**Product**
A floor-mounted six-axis industrial robot arm, for a firm that rents robots to small machine shops.

**Why**
Shops hire a robot for one contract, mostly to load machines. Units change site often, are taught by beginners and get knocked. Downtime costs us more than the part that failed.

**Performance**
- Payload 10 kg; reach 1,588 mm from the waist axis to the wrist centre.
- The load's centre of mass may lie 100 mm ahead of the tool flange and 100 mm off its axis. The arm holds it at full reach without a time limit.
- Flange load up to 200 N.
- Speed: at least 90°/s at waist, shoulder and elbow, 200°/s at the wrist axes.
- Waist sweep: at least 270°.
- Repeatability: ±0.1 mm.

**Size and mass**
- At most 190 kg without cabinet, to suit our vans.
- The base, without its cable plugs, stays within a pedestal top 500 mm square.
- The straight wrist enters a machine opening 250 mm wide and 200 mm high, at least 400 mm deep.

**Must fit**
- Pedestal: four M12 on a 260 mm square centred on the waist axis; two 10 mm dowels, 180 mm apart, 142 mm ahead of that axis.
- Tools: ISO 9409-1-40-4-M6.
- Our cabinet: six 220 V servo drives with 24 V brake outputs. Its cables unplug at the base.

**Hard use**
- If control fails at full speed, waist, shoulder and elbow must stop at the end of their range without harm to the structure.
- The arm stays put when power is lost.
- Positions survive two years in store without mains.
- After a motor change, a fitter finds each axis's zero on site with simple gauges.
- Indoor use: IP40, and IP54 at the wrist, which meets coolant mist.

**Volume and cost**
- 300 a year.
- Mid-priced: cost matters, but uptime comes first.

## Design

**1. What the load asks of each axis**

With its centre 100 mm ahead of the flange and 100 mm off its axis, the load lies √(228² + 100²) = 249 mm from the wrist centre, as the flange is 128 mm ahead of it. That is 98 N × 0.249 m = 24 N m at J4 and J5, and 98 × 0.1 = 10 N m at J6. At J3 the payload alone brings up to 98 × (0.703 + 0.249) = 93 N m. With the arm's own weight I estimate 220 N m at J3 and 640 N m at J2. Both must be held continuously, so they count against rated torque.

**2. Where the reach comes from**

The shoulder stands 165 mm ahead of the waist axis and 465 mm high. The upper arm is 720 mm long. The forearm runs 105 mm above the elbow axis and 695 mm forward. Reach is 165 + 720 + √(105² + 695²) = 1,588 mm.

**3. Six motors, placed near their joints**

- *Elbow.* A motor at the shoulder with a long belt or rod would relieve J2 of 3.6 kg × 9.81 × 0.72 m = 25 N m. It would also put 720 mm of elastic drive in the elbow. J2 can afford the 25 N m, so the motor sits on the elbow axis.
- *Wrist.* Motors behind the elbow would need nested shafts through J4. Two 1.3 kg motors in the wrist box cost J3 only 1.3 × 9.81 × (0.505 + 0.438) = 12 N m. Four cables then pass through J4.

| Axis | Reduction | Rated torque, N m | Set by |
|---|---|---|---|
| J1 | 119:1 | 490 | reducer |
| J2 | 121:1 | 7.7 × 121 × 0.8 = 745 | motor |
| J3 | 126:1 | 2.39 × 126 × 0.8 = 241 | motor |
| J4 | 62.5:1 | 51 | reducer |
| J5 | 80:1 | 0.64 × 80 × 0.7 = 35.8 | motor |
| J6 | 50:1 | 17 | reducer |

J1 to J3 have cycloidal reducers with angular-contact main bearings. The wrist axes have strain-wave units. Every motor has a spring brake; J2's holds 12 × 121 = 1,452 N m.

**4. A waist that cables can pass**

A motor on the waist axis is simpler, but the arm's cables would then loop round the base and snag. J1's motor therefore stands 84 mm off the axis and drives a hollow reducer through 24 and 88 teeth. Twelve cables and an earth wire rise through a fixed sleeve with 38 mm mouths and fill 36% of them. They twist 155° each way in 0.8 m; torsion-grade cable allows 288°.

**5. A one-sided arm with its load in the middle**

A second shoulder cheek would support the arm on both sides, but it would enlarge the turret and trap the arm. The J2 reducer's own bearings carry it from one side instead. The elbow brings the forearm back into the waist's mid-plane.

The upper arm is a hollow casting with 7 mm walls, about 106 × 68 mm at its slimmest. Its section modulus there is about 50,000 mm³. J2's peak of 1,960 N m would give 39 MPa. A run-away's 42 kN, at 130 mm, gives up to 5,460,000 / 50,000 = 109 MPa, so the A356 must be ordered in temper T6, which yields at about 165.

**6. A second bearing in the forearm's nose**

When J1 to J3 speed up together, I estimate 360 N m of tilt at J4. The strain-wave unit's bearing may take 258. A larger unit would swell the nose, so a crossed-roller ring of 80 × 120 × 16 mm shares the load. Both its rings are clamped, and a spacer ground to the measured stack keeps the two bearings from pushing on each other. The aluminium roll tube, 82 mm outside and 50 inside, sees only 360,000 / 46,600 = 8 MPa.

**7. A wrist that enters a machine**

J5 and J6 motors lie across the wrist box, facing opposite ways. Their belts run under side covers. J6's drive passes through the tilt axis by a cross shaft and mitre gears. The wrist is 218 mm wide over the covers and 147 high over the top pads. J5's motion also turns J6, which the controller must cancel.

**8. Stops for a run-away**

Polyurethane absorbs about 5.7 J/cm³ when crushed.

| Axis | Buffer, mm | Capacity | Estimated run-away |
|---|---|---|---|
| J1 | Ø40 × 35 | 250 J | 205 J |
| J2 | 40 × 40 × 50 | 455 J | 410 J |
| J3 | Ø30 × 30 | 120 J | 77 J |

J1's blow of 31 kN lands on a steel post, 66 mm above its seat. The 34 mm shank bends with 31,000 × 66 / 3,859 = 530 MPa, below the 750 of tempered 42CrMo4. J5 meets rubber pads at ±119°.

These estimates leave out a motor that still pushes. At J2 its peak torque adds 1,960 / 0.13 × 0.033 = 498 J over the buffer's stroke: 908 J against 455. J1 to J3 need limit switches that cut the drives' torque and set the brakes ahead of the buffers, at some loss of range; their cut-off must be tried before release.

**9. Zeros and memory for a travelling robot**

J1 and J3 to J6 have paired notches, 3 mm wide, for a gauge blade. J2 takes a 6 mm pin with the arm upright. A 19 Ah cell feeds the encoders with 0.6 mA: 19,000 / 0.6 = 31,700 hours, or 3.6 years before self-discharge. The cell is changed with the cabinet on, which then feeds the encoders.

**10. Making 300 a year**

- *Base and turret:* ductile iron, sand cast and milled. Mass near the waist costs the drives little, and iron takes the stop loads. Weldments would need many joints.
- *Upper arm, elbow, fork, tilt body and covers:* A356, sand cast. Cores give closed, light sections; 300 a year would not repay die-casting tools. Walls need draft, and most machined faces need 2.5 mm of stock.
- *Rings, shafts, adapter and roll tube:* turned, so that pilots and seats can share a chucking.
- *Gears:* case-hardened 16MnCr5, hobbed.
- *Lids, small covers and motor plates:* laser-cut sheet.
- *Bought:* motors, reducers, bearings, belts, mitre gears, seals, buffers, glands and connectors.

**11. Cables**

Power and encoder cables end in two sockets on the base. Split glands grip the harness on both sides of its open loops at shoulder and elbow. J2's loop twists 103° each way in 0.6 m. J4 twists 170° in 0.6 m, where 216° is allowed. The wrist motors' leads have coded plugs under a side cover. No hoses are fitted.

**12. Assembly and service**

1. Fit seal and stop to the base. Build reducer, centre gear, waist ring and turret as a unit and bolt it in from below.
2. Push the cable sleeve up through its seal; add the J1 motor.
3. Fit the J2 reducer and motor, then the upper arm.
4. Build the elbow on the bench with the J3 and J4 drives and nose bearing; bolt it to the arm.
5. Add roll tube and wrist plate, then the wrist, built on the bench.
6. Lay the harness, grease, close glands and covers and set the zeros.

The wrist belts are reached under the side covers. A window in the elbow shows the J4 belt. Ten plugs serve the grease rooms.

**13. Check against the brief**

- Reach: met, 1,588 mm.
- Payload at full reach: to be tested. J2 needs about 640 of 745 N m, J3 about 220 of 240; J3 has the thinnest margin.
- Load offset at the wrist: met on rated torque, with 24 N m plus the small tilt body's weight against 35 at J5.
- Flange load of 200 N: to be tested. At full reach J3 needs about 127 + 200 × 0.831 = 293 N m, above its rated 240 but under its peak of 612. The buyer must say how long the load lasts; held for good, it calls for larger drives at J2 and J3.
- Speed: met by gearing; the slowest are J1 at 110°/s against 90 and J5 at 240°/s against 200.
- Waist sweep: met; of its 310°, the limit switches may take 40.
- Repeatability: to be tested.
- Mass: estimated at 165 kg, to be weighed.
- Pedestal top: met; the base reaches 217 mm behind the axis, against 250.
- Machine opening: met, 218 × 147 mm, with 453 mm from wrist centre to nose ring.
- Pedestal and tool interfaces: met, with four holes on a 260 mm square, 10 mm dowel holes 180 mm apart and 142 ahead, and an ISO 9409-1-40-4-M6 flange.
- Cabinet: voltages match, and its cables unplug at the base; whether their plugs fit the two sockets there, and whether its drives give J2's 22 A peak, read the encoders and take the limit switches has to be asked.
- Run-away stops: missed if the motor still pushes, 908 J against 455 at J2; without its push to be tested, and J2's buffer then has only a tenth in hand.
- Holding without power: met by six brakes. J2's holds 1,452 N m against 640, J3's 3.2 × 126 = 403 against 220, J4's 81 and J5's 104 against about 24, J6's 65 against 10.
- Storage: met with a fresh cell, 3.6 years by calculation.
- Zeros with gauges: met on all axes.
- IP40 and IP54: to be tested.
- Cost: not costed.
- Uptime: not shown. Repair times have still to be measured; a new J4 belt goes on only once the wrist cables are drawn out of J4.

J4 has no hard stop, and a run-away could overtwist its cables. Torn, they could leave the wrist live and without earth, so J4 needs a limit switch too, shown before release to stop it short of 216°. Its range ends at 170° each way: with the full 180 the switch for one end would trip at the other, and so 20° are left for both. The model doesn't have the limit switches on J1 to J4. Their seats and cams, their wires through the harness to the cabinet and the angles at which they trip have still to be worked out; until then J1 to J3 are drawn with their full ranges.

Weak spots still open: J6 has no hard stop; if the buyer's tools have cables, it needs one. The open loops at shoulder and elbow can snag and need guards, which the model lacks. How the two J4 bearings share the tilt is an estimate; their stiffness must show that the ring takes at least 360 − 258 = 102 N m. Heavy places in the base and turret may hide small voids, so I have the first castings radiographed before they are machined.

design.py (build123d, millimetres) builds the pieces and their assembly, and ends with product, the parts list, where each made piece names the folder of its shop programs. Its other words: bodies: what moves as one, the first standing still; joins: how the copies of a body hold; joints: a tree, each at 0 in the pose drawn; couples: gears, screws, belts and cables; cables: drawn only; order: each copy with the way it comes from, and how far; show: about six seconds of the product at work; stands: false if it is held, hung or bolted down; mounted: what a wall, door or bench holds; yearly: how many are made in a year; spec: the ratings, loads, sizes and flows of such a product; drives: what moves each axis; tools: tool points with their payload. Part 1 of 4:

FILE: design.py
"""Six-axis industrial robot arm, 10 kg at 1,588 mm. It faces -x."""
import functools
import math
from bisect import bisect
from itertools import accumulate
from typing import NamedTuple

from build123d import *


# ---------------------------------------------------------------- standards
PITCH = {3: 0.5, 4: 0.7, 5: 0.8, 6: 1, 8: 1.25, 10: 1.5, 12: 1.75}
CLEARANCE = {3: 3.4, 4: 4.5, 5: 5.5, 6: 6.6, 8: 9, 10: 11, 12: 13.5}
CAP_HEAD = {3: (5.5, 2.5), 4: (7, 3), 5: (8.5, 4), 6: (10, 5), 8: (13, 6), 10: (16, 8), 12: (18, 10)}  # ISO 4762: head, key
WASHER = {8: (8.4, 16, 1.6), 10: (10.5, 20, 2)}  # ISO 7089
COUNTERBORE = {3: 6.5, 4: 8, 5: 10, 6: 11, 8: 15, 10: 18, 12: 20}
DRILL_POINT = 140
LEAD_IN = 0.6  # at bores, pilots and shaft ends
PLAY, LARGE_PLAY, WIDE_PLAY = 0.04, 0.08, 0.18  # a pilot is this much under its bore; those of the waist ring and the roll tube's flange; that of the nose ring
TIGHT = 0.03  # the seat of a key or a pressed pin is this much under it
SNUG, FLOAT = 0.01, 0.5  # a journal (k5) is this much over its bearing's bore; end room of a bearing that only steadies, whose outer ring slides in an H7 seat
DOWEL_SLOT = (2, 0.02, 1)  # a slot is so much longer, wider and deeper than the dowel's end that it takes
DRAFT = 1
STOCK = 2.5  # on the machined faces of castings
SHEET = 3
UP = (Align.CENTER, Align.CENTER, Align.MIN)
X, Y, Z = Vector(1, 0, 0), Vector(0, 1, 0), Vector(0, 0, 1)


class Bolts(NamedTuple):
    """A set of screws: their places on the joint face, the way to their heads, thread, clamped thickness, length, what lies under the heads, and the pitch if it is fine."""
    at: list
    way: Vector
    d: int
    grip: float
    length: float
    kind: str = "ISO4762"
    washer: float = 0
    fine: float = 0

    def on(self, place):
        return self._replace(at=[moved(place, p) for p in self.at], way=turned_by(place, self.way))

    @property
    def pitch(self):
        return self.fine or PITCH[self.d]

    @property
    def thread_depth(self):
        return math.ceil(self.length - self.grip - self.washer + 2 * self.pitch)

    @property
    def drill_depth(self):
        return self.thread_depth + math.ceil(2.5 * self.pitch)

    @property
    def seats(self):
        return [standing(Vector(p) + self.way * (self.grip + self.washer), self.way) for p in self.at]


class Bore(NamedTuple):
    """A stepped bore: the middle of its mouth, the way out of it, (diameter, depth from the mouth) of each step, and their lead-in."""
    at: tuple
    way: Vector
    steps: list
    lead: float = LEAD_IN

    def on(self, place):
        return self._replace(at=moved(place, self.at), way=turned_by(place, self.way))


class Dowel(NamedTuple):
    """A dowel pin, half on each side of a joint face; it is pressed into the piece that "way" points out of."""
    at: tuple
    way: Vector
    d: float
    length: int

    def on(self, place):
        return self._replace(at=moved(place, self.at), way=turned_by(place, self.way))

    @property
    def mate(self):
        return self._replace(way=-self.way)

    @property
    def undersize(self):
        return self._replace(d=self.d - TIGHT)

    @property
    def depth(self):
        return self.length / 2 + 3

    @property
    def slot_depth(self):
        return self.length / 2 + DOWEL_SLOT[2]

    @property
    def seat(self):
        return standing(Vector(self.at) - self.way * self.length / 2, self.way)


class Mark(NamedTuple):
    """A zero notch in a rim: a frame on the face whose x points at it, the radius of its floor and its length. At zero a gauge blade drops into the notches on both sides of the joint."""
    place: Location
    radius: float
    long: float = 4


class Buffer(NamedTuple):
    """A polyurethane buffer on a steel plate with a threaded stud."""
    d: float
    high: float
    stud: int

    def threads(self, seat):
        return Bolts([(0, 0, 0)], Z, self.stud, 0, 10).on(seat)


class Clamp(NamedTuple):
    """A two-part clamp block to DIN 3015 with a rubber insert; the cables run along its x."""
    wide: float
    long: float
    high: float
    pitch: float
    bore: float
    screw: float

    @property
    def bolts(self):
        return Bolts([(0, j * self.pitch / 2, 0) for j in (-1, 1)], Z, 6, self.high, self.screw)

    @property
    def insert(self):
        return Plane((0, 0, self.high / 2), x_dir=Z, z_dir=-X).location


class Socket(NamedTuple):
    """A bulkhead housing of a heavy connector: its place on the panel, its length, the pitch of its screws and the length of its cut-out."""
    place: Location
    long: float
    pitch: float
    hole: float

    @property
    def bolts(self):
        return Bolts([(i * 16, j * self.pitch / 2, PANEL_SHEET) for i in (-1, 1) for j in (-1, 1)], Z, 4, 4.5, 8)


class Servo(NamedTuple):
    """Catalogue sizes of an AC servo motor with brake and encoder."""
    square: float
    flange: float
    pilot: float
    pilot_high: float
    circle: float
    screw: int
    body: float
    cap: float
    length: float
    shaft: float
    shoulder: float
    shaft_length: float
    key: float
    plugs: list  # each: its distance behind the flange, its size, how far from the axis it ends


def moved(place, point):
    return (place * Pos(Vector(point))).position


def turned_by(place, way):
    return moved(place, way) - place.position


def standing(point, way):
    return Plane(origin=point, z_dir=way).location


def polar(r, angle, z=0):
    return Vector(r * math.cos(math.radians(angle)), r * math.sin(math.radians(angle)), z)


def on_draft(point, out, pull, run):
    """The seat on a wall that has drawn in by its draft over "run" along the pull; "point" lies where it would be without."""
    slope = math.tan(math.radians(DRAFT))
    return standing(Vector(point) - out * run * slope, out + pull * slope)


def circle_of(count, diameter, z, start=0):
    return [polar(diameter / 2, start + 360 * k / count, z) for k in range(count)]


def across(x=0, y=0, z=0, way=1):
    """The frame of a horizontal axis: its z runs along y."""
    return Plane((x, y, z), x_dir=X, z_dir=Y * way).location


def forward(z=0):
    """The frame of a roll axis: its z runs toward the tool, its x up."""
    return Plane((0, 0, z), x_dir=Z, z_dir=-X).location


# ---------------------------------------------------------------- axes
SHOULDER_AHEAD, SHOULDER_HIGH = 165, 465
ARM_LENGTH, ARM_LEAN = 720, 45
ELBOW_OFFSET, FOREARM_LENGTH, HAND_LENGTH = 105, 695, 128

J2 = across(-SHOULDER_AHEAD, 0, SHOULDER_HIGH)
ARM = J2 * Rot(0, 0, ARM_LEAN - 90)  # x along the upper arm
ARM_END = Pos(ARM_LENGTH, 0, 0)
ELBOW = Pos((ARM * ARM_END).position)
J3, J4 = across(), forward(ELBOW_OFFSET)  # in the elbow's frame
WRIST = ELBOW * Pos(-FOREARM_LENGTH, 0, ELBOW_OFFSET)
J5, J5_BACK, J6 = across(), across(way=-1), forward()  # in the wrist's frame

# ---------------------------------------------------------------- motors
BIG = Servo(130, 12, 110, 5, 145, 8, 182, 90, 223, 22, 7, 55, 6, [(125, 34, 98), (200, 24, 75)])
MIDDLE = Servo(80, 8, 70, 3, 90, 6, 145, 64, 175, 19, 5, 35, 6, [(128, 18, 54), (160, 16, 50)])
SMALL = Servo(60, 7, 50, 3, 70, 5, 120, 50, 145, 14, 8.5, 30, 5, [(105, 14, 40), (133, 12, 40)])
SHORT = SMALL._replace(body=92, length=116, plugs=[(80, 14, 40), (105, 12, 40)])
BIG_BODY, BIG_CORNER, FLUTES, FLUTE = 118, 19, (27, 34), (3, 2)  # the big motors' housing, and the flutes along each of its faces
TIE_SCREWS = Bolts(circle_of(4, 112, -BIG.body, 45), -Z, 6, 0, 10)
CORD, GROOVE_WIDE, GROOVE_DEEP = 3, 4, 2.3  # O-rings in face grooves


def motor_bolts(motor, length):
    return Bolts(circle_of(4, motor.circle, 0, 45), -Z, motor.screw, motor.flange, length)


def grease_plugs(places, way=Z):
    """Each grease room has plugs on both sides of its gears, so that new grease drives the old out. They are DIN 906 taper plugs, M8 x 1, which seal in the thread."""
    return Bolts(places, way, 8, 0, 8, "DIN906", fine=1)


def radial_plug(radius, angle, z):
    return grease_plugs([polar(radius, angle, z)], polar(1, angle))


# ---------------------------------------------------------------- stop buffers and zero marks
# Crushed to a third, the polyurethane takes 5.7 J a cm3 at 28 MPa. A run-away at full speed, reach and payload, with the rotor and the fall over the buffer's stroke, brings
# 205 J to the 250 J of J1 (31 kN), 410 J to the 455 J of J2 (42 kN) and 77 J to the 120 J of J3 (15 kN).
BUFFER, SMALL_BUFFER = Buffer(40, 35, 8), Buffer(30, 30, 6)
BLOCK_BUFFER, BLOCK_BUFFER_HIGH, BLOCK_BUFFER_TAB = 40, 50, 20  # J2: a square block on a steel plate
BLOCK_BUFFER_BOLTS = Bolts([(-(BLOCK_BUFFER + BLOCK_BUFFER_TAB) / 2, j * 10, 0) for j in (-1, 1)], Z, 6, 4, 12)
MARK_WIDE, MARK_RUN, GAUGE_PIN = 3, 12, 6

# ---------------------------------------------------------------- cables, their clamps and glands
CABLES, EARTH_WIRE = (10, 5, 10, 5, 7, 5, 6, 5, 6, 5, 6, 5), 4  # the power and the encoder cable of each of J1 to J6
SHOULDER_SLEEVE, ELBOW_SLEEVE = 22, 16  # braided sleeves round the open loops; the elbow's loop has one for the cables of J4 and J5, and one for those of J3 and J6
SQUEEZE = 0.4  # screwed shut, a rubber insert closes each of its passages so far under the cable
# The passages of the inserts, as (cable, place): all cables at the waist, those of J3 to J6 at the shoulder and in two fours at the elbow, those of J5 and J6 in the roll tube.
WAIST_HOLES = list(zip((*CABLES, EARTH_WIRE), [(8.5, 5.5), (3, 12.5), (5.5, -8.5), (12.5, -3), (-4.5, 11), (-5, 2), (-11, 6), (-13, -1), (-10, -7.5), (-3.5, -4.5), (-3.5, -12), (1.5, -0.5), (0, 5.5)]))
TRUNK_HOLES = list(zip((*CABLES[4:], EARTH_WIRE), [Vector(), *circle_of(8, 15, 0, 135)]))
ELBOW_HOLES = list(zip(CABLES[4:], [(-3, 11), (-3.5, 4.5), (-3, -5), (-3.5, -11.5), (3, -11), (3.5, -4.5), (3, 5), (3.5, 11.5)]))
WRIST_HOLES = [(d, (-11, 8 * (1.5 - k))) for k, d in enumerate(CABLES[8:])]
GLAND_HOLE, GLAND_FLANGE, GLAND_HUB, GLAND_HIGH, GLAND_PAD = 34, (76, 44), 42, 20, (82, 50)
GLAND_SPIGOT = (GLAND_HOLE - 0.5, 4.5)
GLAND_BOLTS = Bolts([(0, j * 30, 0) for j in (-1, 1)], Z, 5, 6, 16)
BASE_CLAMP, CLAMP_COLLAR = Clamp(30, 70, 58, 52, 38, 70), 2
TUBE_CLAMP_LONG, TUBE_CLAMP_PLATE = 26, 3  # rubber between two plates, whose screws swell it against the cables and the roll tube's bore
TUBE_CLAMP_SCREWS = Bolts([(14, 0, 0), (1, 16, 0), (1, -16, 0)], Z, 4, 0, 10)

# ---------------------------------------------------------------- base
FOOT, FOOT_HIGH, FOOT_CORNER = 312, 18, 18
PAD, PAD_TOP = 44, 22
FOOT_RELIEF = (168, 7, 4)  # under each edge, between the corners: its length, depth and height
ANCHOR_SQUARE, ANCHOR_HOLE, ANCHOR_SEAT = 260, 14, 25  # for M12
ANCHORS = [(i * ANCHOR_SQUARE / 2, j * ANCHOR_SQUARE / 2, PAD_TOP - 1.5) for i in (-1, 1) for j in (-1, 1)]
FOOT_DOWELS = [Dowel((-142, j * 90, 0), -Z, 10, 20) for j in (-1, 1)]
CONE_FOOT, NECK, NECK_LOW, BASE_TOP, BASE_WALL = 148, 115, 162, 190, 10
DECK_LOW, DECK_TOP = 146, 160
BOX_WIDE, BOX_END, BOX_TOP = 192, 214, 158
SIDE_BOX_WIDE, SIDE_BOX_END, SIDE_BOX_TOP = 148, 164, 148
BOX_MIDDLE = (FOOT_HIGH + BOX_TOP) / 2
LID, LID_WINDOW = (186, 134), (150, 100)
HATCH, HATCH_WINDOW, HATCH_X, HATCH_SEAT = (90, 102), (58, 70), 164, 92
HATCH_Z = 83
PANEL, PANEL_WINDOW, PANEL_SHEET = (140, 122), (104, 96), 4
STOP_BLOCK, STOP_BLOCK_TOP = [(169, 80, 4), (207, 80, 4), (209, 36, 4), (196, 36, 4), (168, 66, 4)], 190
STOP_SEAT, STOP_SEAT_X, STOP_SEAT_TOP = (72, 62), 176, 160
BASE_BORE = Bore((0, 0, BASE_TOP), Z, [(200, 15), (186, 26), (150, BASE_TOP - DECK_TOP)])  # seal, gap, pilot
DECK_BORE = Bore((0, 0, DECK_LOW), -Z, [(52, DECK_TOP - DECK_LOW)])
DECK_FACE = 144
STOP_ROOF, STOP_ROOF_LOW, STOP_BOSS, STOP_BOSS_X, STOP_BOSS_LOW = (150, BOX_WIDE), 138, 76, 153, 110  # the roof is doubled under the stop, with a boss round its pin
BLOCK_DOTS, BLOCK_DOT = [(188, y, STOP_BLOCK_TOP) for y in (52, 61, 70)], (4, 4)
BASE_CLAMP_PLACE = Plane((0, 84, 140), x_dir=Y, z_dir=-Z).location
J1_DRAIN, J1_DRAIN_LONG = radial_plug(NECK + 1, 160, 169), 26  # under the reducer
J1_MARKS = [Mark(Rot(0, 0, 135) * place, NECK - 1.5) for place in (Pos(0, 0, BASE_TOP), Pos(0, 0, BASE_TOP + 2) * Rot(180, 0, 0))]  # base, waist ring

LID_PLACE = Plane((BOX_END, 0, BOX_MIDDLE), x_dir=Y, z_dir=X).location
HATCH_PLACES = [across(HATCH_X, j * HATCH_SEAT, HATCH_Z, j) for j in (-1, 1)]
PANEL_PLACE = across(0, SIDE_BOX_END, (FOOT_HIGH + SIDE_BOX_TOP) / 2)


def plate_bolts(size, thick=SHEET, edge=11):
    return Bolts([(i * (size[0] / 2 - edge), j * (size[1] / 2 - edge), 0) for i in (-1, 1) for j in (-1, 1)], Z, 4, thick, 10, "ISO10642")


LID_BOLTS, HATCH_BOLTS, PANEL_BOLTS = plate_bolts(LID), plate_bolts(HATCH), plate_bolts(PANEL, PANEL_SHEET)
SOCKET_X, SOCKET_WIDE, SOCKET_HOLE_WIDE, SOCKET_HIGH, SOCKET_BACK = 28, 43, 35, 29, -12
POWER_SOCKET, SIGNAL_SOCKET = SOCKETS = Socket(Pos(-SOCKET_X, 0, 0), 113, 103, 86), Socket(Pos(SOCKET_X, 0, 0), 93, 83, 65)  # housing sizes 16B and 10B
BOARD, BOARD_THICK, BOARD_AT, STANDOFF, STANDOFF_THREAD = (80, 56), 1.6, (-28, 0), (4.2, 12), 6.5
BOARD_HOLES = [(i * 35, j * 23) for i in (-1, 1) for j in (-1, 1)]
BOARD_PLACE = Pos(*BOARD_AT, SHEET - STANDOFF[1]) * Rot(180, 0, 0)  # on the lid
BOARD_BOLTS = Bolts([(x, y, 0) for x, y in BOARD_HOLES], Z, 3, BOARD_THICK, 6)
BOARD_PLUGS, BOARD_INLET = [(x, y) for y in (-12, 12) for x in (-24, -8, 8)], (30, 0)
BATTERY, BATTERY_X = (40, 70, 38), 53
BATTERY_BOLTS = Bolts([(BATTERY_X, j * 41, 0) for j in (-1, 1)], Z, 4, SHEET, 10, "ISO10642")

STOP_HEAD, STOP_BODY = (186, 212, 36, 206), (141, 190, 58, 203)  # x from, x to, width, top
# The pin takes the whole blow (31 kN, 66 above the seat) down into the base's boss and bends with 530 of its 750 MPa; the screw only keeps the stop in its place.
STOP_POST_X, STOP_POST, STOP_POST_TOP = 163, 36, 244
STOP_SHANK = 34  # pressed in the bracket, sliding in the base
STOP_BOLT = Bolts([(199, 0, STOP_SEAT_TOP)], Z, 12, 33, 55)
STOP_TIP_BORE = Bore((STOP_POST_X, 0, STOP_SEAT_TOP), Z, [(STOP_SHANK, STOP_SEAT_TOP - STOP_BOSS_LOW)])
STOP_SHANK_BORE = Bore((STOP_POST_X, 0, STOP_BODY[3]), Z, [(STOP_SHANK, STOP_BODY[3] - STOP_SEAT_TOP)], lead=0.3)

# ---------------------------------------------------------------- J1: hollow cycloidal reducer, size 50C
J1_CASE, J1_FLANGE, J1_FLANGE_LOW, J1_FLANGE_TOP, J1_TOP = 180, 222, 202, 218, 228
J1_RATIO, MODULE, CENTRE_TEETH, PINION_TEETH, BACKLASH = 32.54, 1.5, 88, 24, 0.08
J1_MOTOR_OFF, J1_MOTOR_FACE = MODULE * (CENTRE_TEETH + PINION_TEETH) / 2, 317
J1_MOTOR = Pos(0, -J1_MOTOR_OFF, J1_MOTOR_FACE) * Rot(180, 0, 0)
RING_LOW, RING_TOP, SCALLOP = BASE_TOP + 2, 258, 44
GEAR_LOW, GEAR_TOP, GEAR_SEAT, GEAR_BORE, INPUT_FLANGE = 232, 248, 234, 47, 82
GEAR_BEARING = (55, 80, 13)  # 6911
J1_BOLTS = Bolts(circle_of(9, 120, DECK_TOP, 10), -Z, 10, DECK_TOP - DECK_LOW, 30)
J1_DOWEL = Dowel(polar(60, 30, DECK_TOP), -Z, 8, 16)
WAIST_BOLTS = Bolts(circle_of(12, 204, RING_TOP, 15), -Z, 8, RING_TOP - J1_FLANGE_LOW, 65)
WAIST_DOWEL = Dowel(polar(102, 0, RING_TOP), Z, 8, 16)
GEAR_BOLTS = Bolts(circle_of(6, 71, GEAR_SEAT), Z, 5, GEAR_TOP - GEAR_SEAT, 20)
SLEEVE, SLEEVE_BORE, SLEEVE_FLANGE, SLEEVE_TOP, SLEEVE_RING = 45, 40, 86, 284, 57
BUSH_SEAT, BUSH_LONG, BUSH_LIP, BUSH_BORE = 41.5, 8, 4, 38  # an acetal bush in each mouth of the sleeve
BUSH_SHANK, BUSH_TIP, BUSH_FLARE = BUSH_SEAT + 0.1, 41, 40
BUSH_NOSE = 41.5  # the bush's lip is the sleeve's lead-in for its seal, to DIN 3760
BEAD, BEAD_FROM, BEAD_LAND = 42.2, 6.2, 0.6  # a bead on each bush snaps into a groove at the foot of its seat
BEAD_GROOVE, BEAD_GROOVE_FROM, BUSH_SEAT_DEEP = 42.5, 6, BUSH_LONG + 1
SLEEVE_BOLTS = Bolts(circle_of(3, 74, DECK_LOW, 90), -Z, 4, 5, 12)
SLEEVE_LOW = DECK_LOW - SLEEVE_BOLTS.grip
EARTH_BOLT = Bolts([polar(49, 150, DECK_LOW)], -Z, 5, 1.5, 8)
EARTH_LUG = Pos(EARTH_BOLT.at[0]) * Rot(0, 0, 150) * Rot(180, 0, 0)
WAIST_SEAL, SLEEVE_SEAL = (J1_CASE, 200, 15), (SLEEVE, 58, 7)
PINION_SHANK, PINION_START, PINION_TEETH_FROM, PINION_END = 32, 8, 67, 86  # from the motor's flange
PINION_BOLT = Bolts([(0, 0, BIG.shaft_length)], Z, 6, 22, 35)

# ---------------------------------------------------------------- turret
DISH, DISH_LOW, DISH_PARTING, DISH_TOP, DISH_FLOOR = 142, 255, 268, 280, 282
RIM, RIM_WIDE, RIM_TOP = 123, 10, 325
LUG_X, LUG_WIDE, LUG_LONG, LUG_END, LUG_TOP = 80, 19, 66, 151, 283
DOG, DOG_ROOT, DOG_X, DOG_LOW, DOG_BUFFER = (54, 31), (62, 48), -149, 206, (-151, 226)  # its buffers meet the post at 156 each way
DOG_HEEL = (12, 46)  # a gusset across the dog's inner end
DOG_SEAT, DOG_THICK = 42, 26  # a spot face on each flank, and what is left between them
DOG_SEATS = [across(DOG_BUFFER[0], j * DOG_THICK / 2, DOG_BUFFER[1], j) for j in (-1, 1)]
MOTOR_PAD, MOTOR_PAD_LOW = 134, 301
CHEEK, CHEEK_NEAR, CHEEK_STEP, CHEEK_FAR, WEB_NEAR = 120, 5, 25, 52, 34
CHEEK_LIP, CHEEK_RECESS, J2_MOTOR_FACE = 101, 90, 10
WEB = [(-232, 378), (-196, 298), (-120, 270), (86, 276), (86, 378, 30), (-20, 458), (-75, 520)]
RIB, WEB_WINDOW, WEB_FAR = 12, (-8, 360, 36), CHEEK_FAR - 1
WEB_PAD, WEB_PAD_HIGH = [(-48, 278), (40, 278), (40, 384, 18), (-48, 384, 18)], 4
# The torque of J1 passes from the cheek to the dish through a buttress that flares into the rim
BUTTRESS = [(109, 276), (138, 276), (138, DISH_TOP), (133, DISH_TOP, 4), (133, 293, 18), (232, 372), (109, 372)]  # radius and height
BUTTRESS_FRONT = [(WEB_FAR, 270), (WEB_FAR, 380), (10, 380), (10, 339, 40), (-62, 298, 10), (-62, 270)]  # y and height
BUTTRESS_FLANK, BUTTRESS_FILLET = -36, 12
TURRET_GLAND = across(WEB_WINDOW[0], WEB_FAR, WEB_WINDOW[1]) * Rot(0, 0, -90)
# The waist gland stands on a collar over the sleeve's mouth, and shuts it; the dish drains on both sides of the web
WAIST_GLAND, COLLAR = Pos(0, 6, 304) * Rot(0, 0, -90), (88, 66)
DRAIN, DRAIN_LONG = 10, 32
DRAINS = [standing(polar(DISH - 6, angle, DISH_FLOOR + DRAIN / 2 + 0.5), polar(1, angle)) for angle in (100, 220)]
TURRET_EARTH = EARTH_BOLT._replace(at=[(-85, WEB_NEAR, z) for z in (341, 358)], way=-Y)  # one for the wire from the socket, one for that to the arm
TURRET_LUGS = [across(*point, -1) for point in TURRET_EARTH.at]
ZERO_PIN = (20, 40, 150)  # diameter, y, how far from the axis it ends
J2_GAUGE = 138  # with the arm upright, a gauge pin passes through the zero pin into the arm's block at this radius
ARM_BLOCK, ARM_BLOCK_WIDE, ARM_BLOCK_NEAR = (108, 164), 38, 60
J2_STOPS, J2_BUFFER = (67, -142), (130, 77)  # the arm's lean at which its block meets each buffer; the buffer's radius and y
J2_SEAT_BACK = ARM_BLOCK_WIDE / 2 + BLOCK_BUFFER_HIGH + BLOCK_BUFFER_BOLTS.grip  # each buffer's seat stands so far from the arm's middle at contact
CHEEK_BLOCK, CHEEK_BLOCK_Y = [(76, 0, 3), (151, 0, 3), (151, 15, 5), (112, 40, 15), (44, 40, 4), (44, 24, 4)], (28, 98)  # along the arm, and behind that seat
TURRET_BORE = Bore((0, 0, DISH_LOW), -Z, [(2 * NECK, RING_TOP - DISH_LOW), (GEAR_BEARING[1], 16 + FLOAT), (74, 18), (SLEEVE_SEAL[1], 25), (SLEEVE + 3, SLEEVE_TOP + BUSH_LIP + 2 - DISH_LOW)])
J1_MOTOR_BORE = Bore((0, 0, 0), -Z, [(BIG.pilot, 6), (46, J1_MOTOR_FACE - RING_TOP)]).on(J1_MOTOR)
BIG_BOLTS, BIG_RING = motor_bolts(BIG, 20), 117
J1_PLUGS = grease_plugs([polar(80, a, DISH_FLOOR) for a in (0, 70, 195)])

# ---------------------------------------------------------------- J2: cycloidal reducer, size 80N (along y)
J2_CASE, J2_FLANGE, J2_OUTPUT, J2_RATIO = 160, 190, 140, 121
J2_BACK, J2_FLANGE_END, J2_CASE_END, J2_FACE = 31, 70, 90, 98
J2_MOTOR = J2 * Pos(0, 0, J2_MOTOR_FACE)  # its plugs point down
J2_PORT, J2_PORT_LONG = radial_plug(CHEEK - 2, 155, 20), 68  # on the motor's side of the reducer
J2_MOTOR_BORE = Bore((0, 0, 0), -Z, [(BIG.pilot, 6)]).on(J2_MOTOR)
J2_BORE = Bore((0, 0, CHEEK_FAR), Z, [(J2_CASE, CHEEK_FAR - J2_BACK + 1), (BIG.pilot, CHEEK_FAR - J2_MOTOR_FACE)])
J2_CASE_BOLTS = Bolts(circle_of(12, 175, CHEEK_FAR, 15), Z, 8, J2_FLANGE_END - CHEEK_FAR, 35)
J2_CIRCLE, J2_RING = 104, 80
J2_BOLTS = Bolts(circle_of(9, J2_CIRCLE, J2_FACE, 20), Z, 10, 18, 35, washer=WASHER[10][2])
J2_DOWEL = Dowel(polar(J2_CIRCLE / 2, 0, J2_FACE), Z, 8, 16)

# ---------------------------------------------------------------- upper arm (x along it, z along the axes)
ARM_ROWS = [(86, 100, 164), (84, 100, 166), (76, 101, 169), (65, 103, 173), (56, 106, 176), (53, 110, 178), (58, 114, 177), (70, 117, 168), (80, 118, 148)]  # half width, inner and outer face, at even steps
ARM_PARTING, ARM_WALL, ARM_FULL = 130, 7, 4
HUB, HUB_NEAR, HUB_FAR, HUB_MOUTH = 91, 82, 172, 130
END_HUB, END_HUB_NEAR, END_HUB_FAR, END_HUB_MOUTH = 88, 115, 165, 94
HUB_BORE = Bore((0, 0, HUB_NEAR), -Z, [(J2_CASE + 6, 12), (J2_OUTPUT, J2_FACE - HUB_NEAR)])
HUB_COVER, HUB_SHEET, END_COVER, COVER_SHEET = 158, 4, 122, 2
HUB_COVER_BOLTS = Bolts(circle_of(4, 145, 0, 45), Z, 4, HUB_SHEET, 12)
END_COVER_BOLTS = Bolts(circle_of(4, 109, 0, 45), Z, 4, COVER_SHEET, 10)
HUB_COVER_PLACE, END_COVER_PLACE = Pos(0, 0, HUB_FAR), Pos(ARM_LENGTH, 0, END_HUB_FAR)
ARM_EARTH = EARTH_BOLT._replace(at=[polar(J2_CIRCLE / 2, 40, J2_FACE + J2_BOLTS.grip)], way=Z)
ARM_LUG = Pos(ARM_EARTH.at[0]) * Rot(0, 0, 220)
BLOCK_BACKING, BLOCK_BACKING_TOP = (120, 100), 119  # the wall is doubled behind the stop block
ARM_OUTLET = Bore((495, 0, 108), -Z, [(GLAND_HOLE, 14)])
HUB_GLAND, ARM_GLAND = Pos(0, 0, HUB_FAR + HUB_SHEET), Pos(ARM_OUTLET.at) * Rot(0, 180, 0)
GREASE_ROOM, J2_BOSS, J3_BOSS = 5, 70, 44
J2_PLUGS = grease_plugs([(-24, 0, J2_FACE + J2_BOLTS.grip + STOCK)])
BLOCK_HOLE, BLOCK_BLEND = Dowel((J2_GAUGE, 0, ARM_BLOCK_NEAR), -Z, GAUGE_PIN, 20), 5

# ---------------------------------------------------------------- J3: cycloidal reducer, size 25N (along y)
J3_CASE, J3_FLANGE, J3_OUTPUT, J3_RATIO = 113, 133, 96, 126
J3_MOTOR_FACE, J3_BACK, J3_SEAT, J3_FLANGE_END, J3_CASE_END, J3_FACE = 30, 47, 72, 86, 100, 108
J3_SEAL, J3_RING, J3_THROAT = (120, 140, 7.5), 50, 135
SEAL_RING_BORE, SEAL_RING_TIGHT, SEAL_LEAD = 110, 0.08, (1.4, 4)  # the lip runs on a hardened ring that is shrunk on the arm's spigot
J3_PORT, J3_PORT_LONG = radial_plug(90, 115, 39), 58  # on the motor's side of the reducer
# The stop: a block on the arm, with a buffer on each flank, runs between two lugs on the barrel.
J3_STOPS, J3_BLOCK_AT, J3_BLOCK_HALF = (-33, 158), 147, 34  # J3 at contact; the block's angle on the arm, and that of each flank's frame from it
J3_BLOCK, J3_BLOCK_FLANK, J3_BLOCK_NEAR, J3_BUFFER = (95, 129), 42, 80, (111, 96)
J3_FLANKS = [(ARM_END * Rot(0, 0, J3_BLOCK_AT + j * J3_BLOCK_HALF), j) for j in (1, -1)]
J3_BUFFER_SEATS = [place * on_draft((J3_BUFFER[0], -j * J3_BLOCK_FLANK, J3_BUFFER[1]), Y * j, -Z, ARM_PARTING - J3_BUFFER[1]) for place, j in J3_FLANKS]
J3_LUG_THICK, J3_LUG_END = 28, 112
J3_MOTOR = J3 * Pos(0, 0, J3_MOTOR_FACE)
J3_CASE_BOLTS = Bolts(circle_of(12, 123, J3_SEAT, 15), Z, 5, J3_FLANGE_END - J3_SEAT, 25)
J3_BOLTS = Bolts(circle_of(8, 70, J3_FACE, 22.5), Z, 8, 16, 30, washer=WASHER[8][2])
J3_DOWEL = Dowel(polar(35, 0, J3_FACE), Z, 6, 16)
J3_PLUGS = grease_plugs([(12, 0, J3_FACE + J3_BOLTS.grip + STOCK)])
END_HUB_BORE = Bore((ARM_LENGTH, 0, J3_CASE_END + 1), -Z, [(J3_OUTPUT, J3_FACE - J3_CASE_END - 1)])
MIDDLE_BOLTS = motor_bolts(MIDDLE, 16)
MIDDLE_CORD, MIDDLE_RECESS = 1.5, (74, 1.2)  # the O-ring sits on the motor's pilot, in a recess that the flange overlaps by 3 at its flats

# ---------------------------------------------------------------- elbow (from the J3 axis)
BARREL, BARREL_END, BARREL_WALL, ELBOW_WALL = 90, 113, 8, 7
ELBOW_SIDE, ELBOW_FRONT, ELBOW_BACK, ELBOW_LOW, ELBOW_TOP = 67, -166, 25, 34, 231
ELBOW_ROOF, ELBOW_EAVE = 36, 206
BARS, BAR_HOLE_Y, BAR_WIDE, BAR_TOP, BAR_BLEND = (-114, -46), 47.5, 21, 236, 4
BAR_HOLES = Bolts([(x, j * BAR_HOLE_Y, BAR_TOP) for x in BARS for j in (-1, 1)], Z, 6, 0, 8)
NOSE, NOSE_END, NOSE_STEP = 70, 236, (200, 1.5)  # where the nose steps down, and by how much
J3_BORE = Bore((0, 0, BARREL_END), Z, [(J3_SEAL[1], J3_SEAL[2]), (J3_THROAT, BARREL_END - J3_SEAT), (J3_CASE, BARREL_END - J3_BACK + 1)]).on(J3)
J3_MOTOR_BORE = Bore((0, 0, 0), -Z, [MIDDLE_RECESS, (MIDDLE.pilot, J3_BACK - J3_MOTOR_FACE)], lead=0.2).on(J3_MOTOR)
J3_MOTOR_SEAT = 122
ELBOW_INLET = Bore((0, 0, -BARREL - 2), -Z, [(GLAND_HOLE, 14)])
ELBOW_GLAND = Pos(ELBOW_INLET.at) * Rot(180, 0, 0)
J3_MARKS = [Mark(place, END_HUB - 2) for place in (ARM_END * Pos(0, 0, END_HUB_NEAR) * Rot(0, 0, -90) * Rot(180, 0, 0), J3 * Pos(0, 0, BARREL_END) * Rot(0, 0, 180))]  # arm, elbow; in line with the forearm square to the arm
BARREL_RIB = (-18, 24, 6)  # angle, width, height
RIB_HOLE = Bolts([polar(BARREL + BARREL_RIB[2] - 1.5, -BARREL_RIB[0], 88)], polar(1, -BARREL_RIB[0]), 5, 0, 7).on(J3)
LOBE_AT, LOBE, LOBE_NOTCHES = (-112, 58), 37, ((-88, -13), (-44, 76))  # its flanks meet the barrel at the notches
J3_COVER_SEAT, J3_COVER_STRAIGHT, J3_COVER_HIGH, J3_COVER_INSET, COVER_WALL = 70, 82, 110, 22, 4.5
J3_COVER_PLACE = across(0, -J3_COVER_SEAT, 0, -1)
J3_COVER_BOLTS = Bolts([polar(80, a) for a in (55, -42, -135)] + [Vector(-137, 66, 0)], Z, 5, 12, 25)
SCALLOP_WIDE, SPOT_FACE, LOBE_WINDOW = 25, 2, (-108, 66, 30)
OVAL, OVAL_PITCH, OVAL_PORT = (52, 24), 29, 14
OVAL_PLACE = across(-104, -ELBOW_SIDE, 131, -1)
OVAL_BOLTS = Bolts([(i * OVAL_PITCH / 2, 0, 0) for i in (-1, 1)], Z, 4, SHEET, 10, "ISO10642")
BELT_COVER, BELT_WINDOW = (66, 36), 28  # at the J4 belt's free span, to seat it and try its tension
BELT_COVER_PLACE = across(-142, ELBOW_SIDE, 132) * Rot(0, 0, 90)
BELT_COVER_BOLTS = OVAL_BOLTS._replace(at=[(i * 24, 0, 0) for i in (-1, 1)])
J4_COVER_LOW, J4_COVER_STRAIGHT, J4_COVER_HIGH, J4_COVER_INSET, J4_NOTCH = 101, 6, 17, 12, 21
J4_COVER_PLACE = Plane((ELBOW_BACK, 0, 0), x_dir=Y, z_dir=X).location
J4_COVER_BOLTS = Bolts([(j * 56, z, 0) for j in (-1, 1) for z in (116, 196)], Z, 5, 5, 16)

# ---------------------------------------------------------------- belt drives: HTD 5M, 9 wide
BELT_PITCH, BELT_WIDE, BELT_BACK, PITCH_LINE = 5, 9, 1.7, 0.57
TOOTH_GAP, TOOTH_DEEP = 3.2, 2.2
PULLEY_TEETH, J4_PULLEY_TEETH = 24, 30
PULLEY_HUB, PULLEY_FLANGE, PULLEY_FLANGE_AT, PULLEY_TEETH_FROM, PULLEY_LENGTH, DISC = 24, 42, 9.5, 11, 22, 2.5
PULLEY_WASHER = 24  # under the teeth's roots: the J4 motor's pulley slides into its belt, which the two pulleys' opposite flanges guide
BELT_FROM = SMALL.shoulder + PULLEY_TEETH_FROM + 1  # from the motor's flange
PULLEY_BOLT = Bolts([(0, 0, PULLEY_LENGTH)], Z, 5, DISC, 12, "ISO7380")
MOTOR_PLATE, PLATE_THICK, SLOT_TRAVEL = (62, 92), 5, 4
PLATE_SLOTS = [(i * 19, j * 39) for i in (-1, 1) for j in (-1, 1)]
SMALL_BOLTS = motor_bolts(SMALL, 12)

# ---------------------------------------------------------------- J4: hollow strain-wave unit, size 25 (ahead of J3)
J4_RATIO, J4_CENTRES, J4_MOTOR_FACE, J4_PAD = 50, 75, 120, 13
J4_SPIGOT, J4_FLANGE, J4_OUTPUT, J4_SHAFT, J4_HOLLOW = 74, 110, 86, 38, 29
J4_SHAFT_END, J4_BACK, J4_SEAT, J4_FLANGE_END, J4_FACE = 150, 164, 176, 196, 213
# With J1, J2 and J3 speeding up together the forearm tilts J4 with 360 N m, of which the unit's own bearing may take 258. A crossed-roller ring in the nose (2,000 N m static)
# is the stiffer of the two and takes over half. Both its rings are clamped; the spacer is ground to the measured stack, so that neither bearing pushes the other
J4_BEARING, J4_BEARING_AT, J4_SEAL = (80, 120, 16), 216, (90, 110, 8)  # RB8016
J4_JOURNAL = J4_BEARING[0] - 0.02  # g6: the bearing comes preloaded and takes no press fit
CLAMP_GAP = 0.5  # the nose ring's flange stands clear of the housing, and the adapter's step of the spacer, so that their screws clamp the bearing's rings
J4_MOTOR = J4 * Pos(J4_CENTRES, 0, J4_MOTOR_FACE)
J4_BORE = Bore((0, 0, NOSE_END), Z, [(J4_BEARING[1], NOSE_END - J4_BEARING_AT), (J4_FLANGE + 1, NOSE_END - J4_SEAT), (J4_SPIGOT, 78)]).on(J4)
J4_CASE_BOLTS = Bolts(circle_of(8, 100, J4_SEAT, 22.5), Z, 4, J4_FLANGE_END - J4_SEAT, 30)
J4_PLATE_BOLTS = Bolts([(x, y, PLATE_THICK) for x, y in PLATE_SLOTS], -Z, 5, PLATE_THICK, 14)
J4_PULLEY_FROM, J4_PULLEY_FLANGE = 139, 52
J4_PULLEY_BOLTS = Bolts(circle_of(4, 33.5, J4_SHAFT_END, 45), -Z, 3, J4_SHAFT_END - J4_PULLEY_FROM, 16)
NOSE_RING, NOSE_RING_FROM, NOSE_RING_END = 145, NOSE_END + CLAMP_GAP, 242
NOSE_BOLTS = Bolts(circle_of(8, 130, NOSE_END, 22.5), Z, 4, NOSE_RING_END - NOSE_END, 14, "ISO10642")
ADAPTER_FLANGE, ADAPTER_FROM, ADAPTER_END, ADAPTER_PILOT = 141, 244, 254, 50
J4_BOLTS = Bolts(circle_of(8, 70, J4_FACE, 22.5), Z, 5, 30, 40)
GUIDE, GUIDE_BORE, GUIDE_FLANGE, GUIDE_FROM, GUIDE_SEAT = 27, 24, 48, 132, 225
GUIDE_BOLTS = Bolts(circle_of(3, 38, GUIDE_SEAT), Z, 4, 4, 10)
TUBE, TUBE_BORE, TUBE_FLANGE, TUBE_FLANGE_END = 82, 50, 134, 266
TUBE_BOLTS = Bolts(circle_of(8, 109, ADAPTER_END), Z, 6, 5.5, 14)
ADAPTER_DOWEL = Dowel(polar(54.5, 22.5, ADAPTER_END), Z, 5, 8)
J4_MARKS = [Mark(Pos(0, 0, end) * Rot(0, 0, 180), ADAPTER_FLANGE / 2 - 1.5, end - start) for start, end in ((NOSE_RING_FROM, NOSE_RING_END), (ADAPTER_FROM, ADAPTER_END))]  # nose ring, adapter

# ---------------------------------------------------------------- wrist (from the wrist centre)
FORK_HIGH, FORK_SIDE, FORK_GAP, FORK_CROTCH, FORK_END, PLATE_END = 72, 77, 40, 150, 306, 321  # the first three are half sizes
FORK_WALL, FORK_REAR_WALL, FORK_CORNER = 8, 11, 4
TUBE_END = FOREARM_LENGTH - PLATE_END + 3
PADS, PAD_HOLE_Y, TOP_PAD = (182, 258), 36, (102, 24, 3)
PAD_HOLES = Bolts([(x, j * PAD_HOLE_Y, FORK_HIGH + TOP_PAD[2]) for x in PADS for j in (-1, 1)], Z, 5, 0, 7)
PLATE_GRID = 57.5
WRIST_BOLTS = Bolts([(FORK_END, i * PLATE_GRID, j * PLATE_GRID) for i in (-1, 0, 1) for j in (-1, 0, 1) if i or j], X, 5, 6, 16)
WRIST_DOWELS = [Dowel((FORK_END, j * PLATE_GRID, j * 29), X, 6, 12) for j in (-1, 1)]
TUBE_END_BOLTS = Bolts(circle_of(8, 66, TUBE_END, 22.5), Z, 6, 5.5, 16)
TUBE_DOWEL = Dowel(polar(33, 0, TUBE_END), Z, 5, 8)
TUBE_IN_WRIST = Pos(FOREARM_LENGTH, 0, 0) * J6
FORK_PORT = 90
J5_CENTRES, J6_CENTRES, LEDGE, LEDGE_THICK, LEDGE_WINDOW = 190, 257.5, 66, 10, 33  # belts of 500 and 635
J5_MOTOR, J6_MOTOR = J5 * Pos(J5_CENTRES, 0, LEDGE), J5_BACK * Pos(J6_CENTRES, 0, LEDGE)
WRIST_PLATE_BOLTS = Bolts([(x, y, 0) for x, y in PLATE_SLOTS], Z, 5, PLATE_THICK, 14)
LEDGE_SEAT = (72, 100)
# The wrist motors have flying leads; their plugs lie on an insulating plate under the far side cover. No lead fits another's plug
PLUG_PLACE, PLUG_PLATE, PLUG_NOTCH, PLUG_PITCH = J5 * Pos(J6_CENTRES, 0, LEDGE), (70, 92), (50, 114), 13
POWER_PLUG, ENCODER_PLUG, PLUG_HOLDER, PLUG_AXIS = (14, 36), (10, 54), (11, 30), 12  # across and long; the height of their leads
PLUG_CODES = (-2, 2)  # where the key stands on the plugs of J5 and of J6
PLUG_SEATS = [Pos((k - 1.5) * PLUG_PITCH, 0, SHEET) for k in range(4)]
PLUG_BOLTS = Bolts([(0, j * 10, 0) for j in (-1, 1)], -Z, 3, SHEET, 8)
PLUG_PLATE_BOLTS = Bolts([(i * 30, j * 40, 0) for i in (-1, 1) for j in (-1, 1)], Z, 4, SHEET, 12)
SIDE_END, SIDE_STRAIGHT, SIDE_HIGH, SIDE_INSET, SIDE_NOTCH = 304, 11, 31, 28, 17
SIDE_PLACES = [across(0, j * FORK_SIDE, 0, j) for j in (-1, 1)]
SIDE_DOTS, SIDE_DOT = [(270, j * 38, SIDE_HIGH) for j in (-1, 1)], (4, 2)
GASKET, GASKET_FITTED, GASKET_WIDE, GASKET_EYE = 1, 0.8, 6, 15
SIDE_COVER_PLACES = [place * Pos(0, 0, GASKET_FITTED) for place in SIDE_PLACES]
SIDE_BOLTS = Bolts([Vector(x, j * 63, 0) for x in (57, 222, 294) for j in (-1, 1)] + [polar(63, a) for a in (120, 180, 240)], Z, 5, 5, 14)

# ---------------------------------------------------------------- J5: strain-wave unit, size 20 (along y)
J5_RATIO, J5_OUTPUT, J5_SPIGOT, J5_FLANGE = 80, 62, 70, 90
J5_FACE, J5_SEAT, J5_FLANGE_END, J5_BACK_END = 30, 54, 66, 72
J5_BORE = Bore((0, 0, FORK_SIDE), Z, [(J5_FLANGE + 2, FORK_SIDE - J5_SEAT), (J5_SPIGOT, FORK_SIDE - FORK_GAP + 1)]).on(J5)
J5_CASE_BOLTS = Bolts(circle_of(8, 80, J5_SEAT, 22.5), Z, 4, J5_FLANGE_END - J5_SEAT, 20)
J5_BOLTS = Bolts(circle_of(6, 44, J5_FACE), -Z, 5, 8, 16)
J5_BEARING, J5_BEARING_AT = (80, 100, 10), 45  # 6816
J5_BEARING_BORE = Bore((0, 0, FORK_SIDE), Z, [(J5_BEARING[1], FORK_SIDE - J5_BEARING_AT + FLOAT), (94, FORK_SIDE - FORK_GAP + 1)]).on(J5_BACK)
TILT, TILT_SIDE, SNOUT, SNOUT_END = 69, 38, 48, 93
TILT_POCKET = (46, 62, 8)  # from radius, to radius, half its web
# The stop: a pin in the fork runs in that pocket and meets a rubber pad at each end, at 119.
J5_STOP_RADIUS, J5_PAD_ANGLE, STOP_PAD, PAD_SEAT, J5_PIN = sum(TILT_POCKET[:2]) / 2, 134, (18.4, 10), (18, 10.5), (10, 50)
J5_PADS = [polar(J5_STOP_RADIUS, j * J5_PAD_ANGLE, TILT_SIDE) for j in (-1, 1)]
J5_MARKS = [Mark(Plane((0, FORK_GAP + 9, FORK_HIGH), x_dir=-Y, z_dir=Z).location, 0, 1.5), Mark(J5 * Pos(0, 0, TILT_SIDE) * Rot(0, 0, -90), TILT - 2.5)]  # fork, tilt body
MITRE_PORTS, MITRE_PORT_LONG = [radial_plug(TILT, angle, 0) for angle in (30, 105)], 44  # the mitre gears run in grease
TRUNNION_PILOT, TRUNNION_FROM, TRUNNION_FLANGE, TRUNNION_HUB, TRUNNION_FLANGE_END = 56, 32, 85, 44, 60
CROSS_SHIM = (15.1, 21, 1)  # DIN 988: the pulley bears on the inner ring alone
TRUNNION_END = LEDGE + SMALL.shoulder - CROSS_SHIM[2]
TRUNNION_BOLTS = Bolts(circle_of(6, 68, TILT_SIDE, 30), Z, 4, TRUNNION_FLANGE_END - TILT_SIDE, 30)
TILT_BORE = Bore((0, 0, TILT_SIDE), Z, [(TRUNNION_PILOT, TILT_SIDE + J5_FACE - J5_BOLTS.grip)]).on(J5_BACK)
TILT_RECESS = Bore((0, 0, TILT_SIDE), Z, [(J5_OUTPUT, TILT_SIDE - J5_FACE)]).on(J5)
CROSS_BEARING, CROSS_SEAT, CROSS_COLLAR = (15, 32, 9), 31.99, 19  # 6002 in an M7 seat; both its rings are tight, so its clearance is C3

MITRE_TEETH, MITRE_FACE, MITRE_BORE, MITRE_HUB, MITRE_BACK, MITRE_SHAFT_END = 20, 7, 10, 24, 30, 17
MITRE_SCREW_AT, MITRE_KEY, MITRE_SHIM = 24, (3, 8), (10.1, 16, 0.5)  # the set screw bears on the key; each shim is picked from the measured stack to set the backlash
MITRE_SHOULDER = MITRE_BACK + MITRE_SHIM[2]

# ---------------------------------------------------------------- J6: flat strain-wave unit, size 20
J6_RATIO, J6_SPIGOT, J6_FLANGE, J6_BACK, J6_FLANGE_END, J6_FACE = 50, 54, 72, 62, 105, 113
J6_BORE = Bore((0, 0, SNOUT_END), Z, [(J6_SPIGOT, SNOUT_END - J6_BACK + 1), (36, SNOUT_END - 20)]).on(J6)
J6_CASE_BOLTS = Bolts(circle_of(8, 63, SNOUT_END, 22.5), Z, 3, J6_FLANGE_END - SNOUT_END, 20)
TOOL_RIM, TOOL_RECESS, TOOL_PILOT = 50, (25, 6), 8  # ISO 9409-1-40-4-M6
TOOL_HOLES = Bolts(circle_of(4, 40, HAND_LENGTH, 45), Z, 6, 0, 10)  # ISO 9409-1-40-4-M6
TOOL_PIN = Dowel(polar(20, 0, HAND_LENGTH), Z, 6, 8)  # ISO 9409-1-40-4-M6
J6_BOLTS = Bolts(circle_of(4, 16, J6_FACE), Z, 4, 4.5, 12)  # under the floor of the recess
J6_DOWEL = Dowel(polar(18, 90, J6_FACE), Z, 5, 8)
J6_MARKS = [Mark(J6 * Pos(0, 0, SNOUT_END) * Rot(0, 0, 180), SNOUT - 2), Mark(Pos(0, 0, J6_FACE) * Rot(0, 180, 0), TOOL_RIM / 2 - 1.5)]  # tilt body, tool flange


# ================================================================ sketches and features that several pieces share
def outline(points):
    """A polygon; a third number rounds that corner."""
    with BuildSketch() as sketch:
        flat = [p[:2] for p in points]
        clockwise = sum((b[0] - a[0]) * (b[1] + a[1]) for a, b in zip(flat, flat[1:] + flat[:1])) > 0
        Polygon(*(flat[::-1] if clockwise else flat), align=None)
        for x, y, radius in (p for p in points if len(p) > 2):
            fillet(sketch.vertices().sort_by_distance((x, y, 0))[0], radius)
    return sketch.sketch


def oblong(size, radius=0, at=(0, 0)):
    with BuildSketch() as sketch, Locations(at):
        RectangleRounded(*size, radius) if radius else Rectangle(*size)
    return sketch.sketch


def slot(size, at=(0, 0), angle=0):
    with BuildSketch() as sketch, Locations(at):
        SlotOverall(*size, rotation=angle)
    return sketch.sketch


def discs(diameter, places=((0, 0),)):
    with BuildSketch() as sketch, Locations(*[tuple(p)[:2] for p in places]):
        Circle(diameter / 2)
    return sketch.sketch


def both_sides(half):
    """The outline that has this right half."""
    return half + [(-p[0], *p[1:]) for p in half[::-1] if p[0]]


def broken(points, size=LEAD_IN, beyond=0):
    """A turned profile, counter-clockwise in (r, z), with its outside corners chamfered beyond a radius."""
    out = []
    for a, b, c in zip(points[-1:] + points[:-1], points, points[1:] + points[:1]):
        u, v = Vector(*b) - Vector(*a), Vector(*c) - Vector(*b)
        if b[0] > beyond and min(u.length, v.length) > 0.7 and u.cross(v).Z > 0.99 * u.length * v.length:
            cut = min(size, round(min(u.length, v.length) / 3, 1))
            out += [tuple(Vector(*b) - u.normalized() * cut)[:2], tuple(Vector(*b) + v.normalized() * cut)[:2]]
        else:
            out.append(b)
    return out


def stepped(start, outside, inside=()):
    """A turned profile from z = start: outside and inside are (diameter, the z that it runs to)."""
    def side(steps):
        return [(d / 2, z) for (d, end), begin in zip(steps, [start] + [s[1] for s in steps]) for z in (begin, end)]
    points = side(outside) + side(inside or [(0, outside[-1][1])])[::-1]
    return [p for k, p in enumerate(points) if p[0] or points[k - 1][0] or points[(k + 1) % len(points)][0]]


def spin(profile, place=Location(), mode=Mode.ADD):
    """Revolves an (r, z) profile about the z axis of a frame."""
    revolve((place * Plane.XZ.location * outline(profile)).faces(), Axis.Z.located(place), mode=mode)


def draw(sketch, start, end, place=Location(), draft=0, mode=Mode.ADD):
    """Extrudes a sketch along the z axis of a frame; with draft it narrows toward its end."""
    faces = [face if end > start else -face for face in (place * Pos(0, 0, start) * sketch).faces()]
    extrude(Sketch(faces), abs(end - start), taper=draft, mode=mode)


def rounded(sketch, start, end, radius, place=Location(), draft=0, mode=Mode.ADD):
    """The same, with the edges at its end rounded."""
    with BuildPart(mode=Mode.PRIVATE) as prism:
        draw(sketch, start, end, draft=draft)
        fillet(prism.edges().group_by(Axis.Z)[-1 if end > start else 0], radius)
    add(place * prism.part, mode=mode)


def cut(sketch, start, end, place=Location(), draft=0):
    draw(sketch, start, end, place, draft, Mode.SUBTRACT)


def edge_at(builder, middle):
    return builder.edges().sort_by(lambda edge: (edge @ 0.5 - Vector(middle)).length)[0]


def hole_tool(profile):
    with BuildPart(mode=Mode.PRIVATE) as tool:
        spin(profile)
    return tool.part


def holes(places, profile):
    tool = hole_tool(profile)
    with Locations(*places):
        add(tool, mode=Mode.SUBTRACT)


def point_of(d):
    return d / 2 / math.tan(math.radians(DRILL_POINT / 2))


def tapped(bolts, through=0):
    """The threads for a set of screws: blind, or through a wall of that thickness."""
    r, core = bolts.d / 2, bolts.d - bolts.pitch
    floor = [(r, -bolts.thread_depth), (core / 2, -bolts.thread_depth), (core / 2, -bolts.drill_depth), (0, -bolts.drill_depth - point_of(core))]
    holes([standing(p, bolts.way) for p in bolts.at], [(0, 1), (r, 1), *([(r, -through), (0, -through)] if through else floor)])


def cleared(bolts, sunk=0):
    """The clearance holes for a set of screws, with countersinks, or counterbores of that depth."""
    r, top = CLEARANCE[bolts.d] / 2, bolts.grip
    if bolts.kind == "ISO10642":
        head = [(r, top - (1.125 * bolts.d - r)), (1.125 * bolts.d, top), (0, top)]
    elif sunk:
        head = [(r, top), (COUNTERBORE[bolts.d] / 2, top), (COUNTERBORE[bolts.d] / 2, top + sunk), (0, top + sunk)]
    else:
        head = [(r, top), (0, top)]
    holes([standing(p, bolts.way) for p in bolts.at], [(0, 0), (r, 0), *head])


def reamed(dowel):
    r, core = dowel.d / 2, (round(dowel.d) - 0.2) / 2
    holes([standing(dowel.at, dowel.way)], [(0, 0), (r, 0), (r, -dowel.depth + 1), (core, -dowel.depth + 1), (core, -dowel.depth), (0, -dowel.depth - point_of(2 * core))])


def dowel_slot(dowel):
    """The slot for a dowel's free end. It points at the z axis: the pilot or the opposite dowel places the joint, and this one only clocks it."""
    return slot((dowel.d + DOWEL_SLOT[0], dowel.d + DOWEL_SLOT[1]), tuple(dowel.at)[:2], outward(dowel.at))


def slotted(dowel):
    cut(dowel_slot(dowel), dowel.at.Z, dowel.at.Z + dowel.way.Z * dowel.slot_depth)


def ported(plug, length):
    """A grease passage of that length, tapped at its mouth."""
    r, core = plug.d / 2, (plug.d - plug.pitch) / 2
    holes([standing(p, plug.way) for p in plug.at], [(0, 2), (r, 2), (r, -plug.thread_depth), (core, -plug.thread_depth), (core, -length), (0, -length)])


def marked(mark):
    cut(slot((MARK_RUN, MARK_WIDE), (mark.radius + MARK_RUN / 2, 0)), 0, -mark.long, mark.place)


def bored(bore):
    profile, top = [(0, 0)], 0
    for d, depth in bore.steps:
        profile += [(d / 2 + bore.lead, -top), (d / 2, -top - bore.lead), (d / 2, -depth)]
        top = depth
    spin(profile + [(0, -top)], standing(bore.at, bore.way), Mode.SUBTRACT)


def grooved(ring, seat):
    """The groove for an O-ring of that bore; the frame's z points into the seat."""
    middle = ring + CORD
    spin(stepped(0, [(middle + GROOVE_WIDE, GROOVE_DEEP)], [(middle - GROOVE_WIDE, GROOVE_DEEP)]), seat, Mode.SUBTRACT)


def threads_of(bolts, depth=0, male=False):
    """The tapped holes or studs of a bought unit, for its entry in the list of pieces."""
    return [{"male": male, "d": bolts.d, "pitch": bolts.pitch, "from": tuple(Vector(p)), "to": tuple(Vector(p) - bolts.way * (depth or bolts.thread_depth))} for p in bolts.at]


def involute(base, r):
    """The angle, in degrees, by which an involute has turned at radius r."""
    a = math.acos(min(base / r, 1))
    return math.degrees(math.tan(a) - a)


def flank(teeth, backlash):
    """Radius and half angle of a tooth from its root to its tip, at 20 degrees."""
    pitch = MODULE * teeth / 2
    base, root, tip = pitch * math.cos(math.radians(20)), pitch - 1.25 * MODULE, pitch + MODULE
    half = 90 / teeth - math.degrees(backlash / 2 / pitch) + involute(base, pitch)
    return [(r, half - involute(base, r)) for r in (root, max(base, root + 0.6), pitch, tip)]


def spur_teeth(teeth):
    side = flank(teeth, BACKLASH)
    rise, fall = ([polar(r, way * a) for r, a in side] for way in (-1, 1))
    with BuildLine(mode=Mode.PRIVATE) as tooth:
        Line(*rise[:2])
        ThreePointArc(*rise[1:])
        Line(rise[-1], fall[-1])
        ThreePointArc(*fall[:0:-1])
        Polyline(fall[1], fall[0], polar(side[0][0], 360 / teeth - side[0][1]))
    return Face(Wire([edge.rotate(Axis.Z, 360 * k / teeth) for k in range(teeth) for edge in tooth.edges()]))


def pulley_diameter(teeth):
    return round(teeth * BELT_PITCH / math.pi - 2 * PITCH_LINE, 2)


def pulley_gaps(teeth):
    with BuildSketch() as sketch, PolarLocations(pulley_diameter(teeth) / 2, teeth):
        SlotOverall(2 * TOOTH_DEEP, TOOTH_GAP)
    return sketch.sketch


def key_top(shaft, key):
    """How far from the axis a DIN 6885 keyway ends in the hub."""
    return shaft / 2 + {3: 1.4, 5: 2.3, 6: 2.8}[key]


def keyway(shaft, key):
    return oblong((key_top(shaft, key), key), at=(key_top(shaft, key) / 2, 0))


def section(x, half, z0, z1):
    """The upper arm's outline across x. Both halves lean in from the parting, for draft."""
    edges = []
    for high in (z1 - ARM_PARTING, z0 - ARM_PARTING):
        lean = math.tan(math.radians(1.5 * DRAFT)) * abs(high)
        turns = [k * math.pi / 400 for k in range(401)]
        rise = [abs(math.sin(t)) ** (2 / ARM_FULL) if 0 < k < 400 else 0 for k, t in enumerate(turns)]
        fine = [Vector(x, (half - lean * r) * math.copysign(abs(math.cos(t)) ** (2 / ARM_FULL), math.cos(t)), ARM_PARTING + high * r) for t, r in zip(turns, rise)]
        run = [0, *accumulate((b - a).length for a, b in zip(fine, fine[1:]))]
        spots = [(bisect(run, s := run[-1] * k / 16) - 1, s) for k in range(1, 16)]
        points = [fine[0], *(fine[i] + (fine[i + 1] - fine[i]) * ((s - run[i]) / (run[i + 1] - run[i])) for i, s in spots), fine[-1]]
        ways = [Vector(0, -lean, way * high).normalized() * (run[-1] / 16) for way in (1, -1)]
        edges.append(Edge.make_spline(points, ways, parameters=list(range(17)), scale=False))
    return Wire(edges)
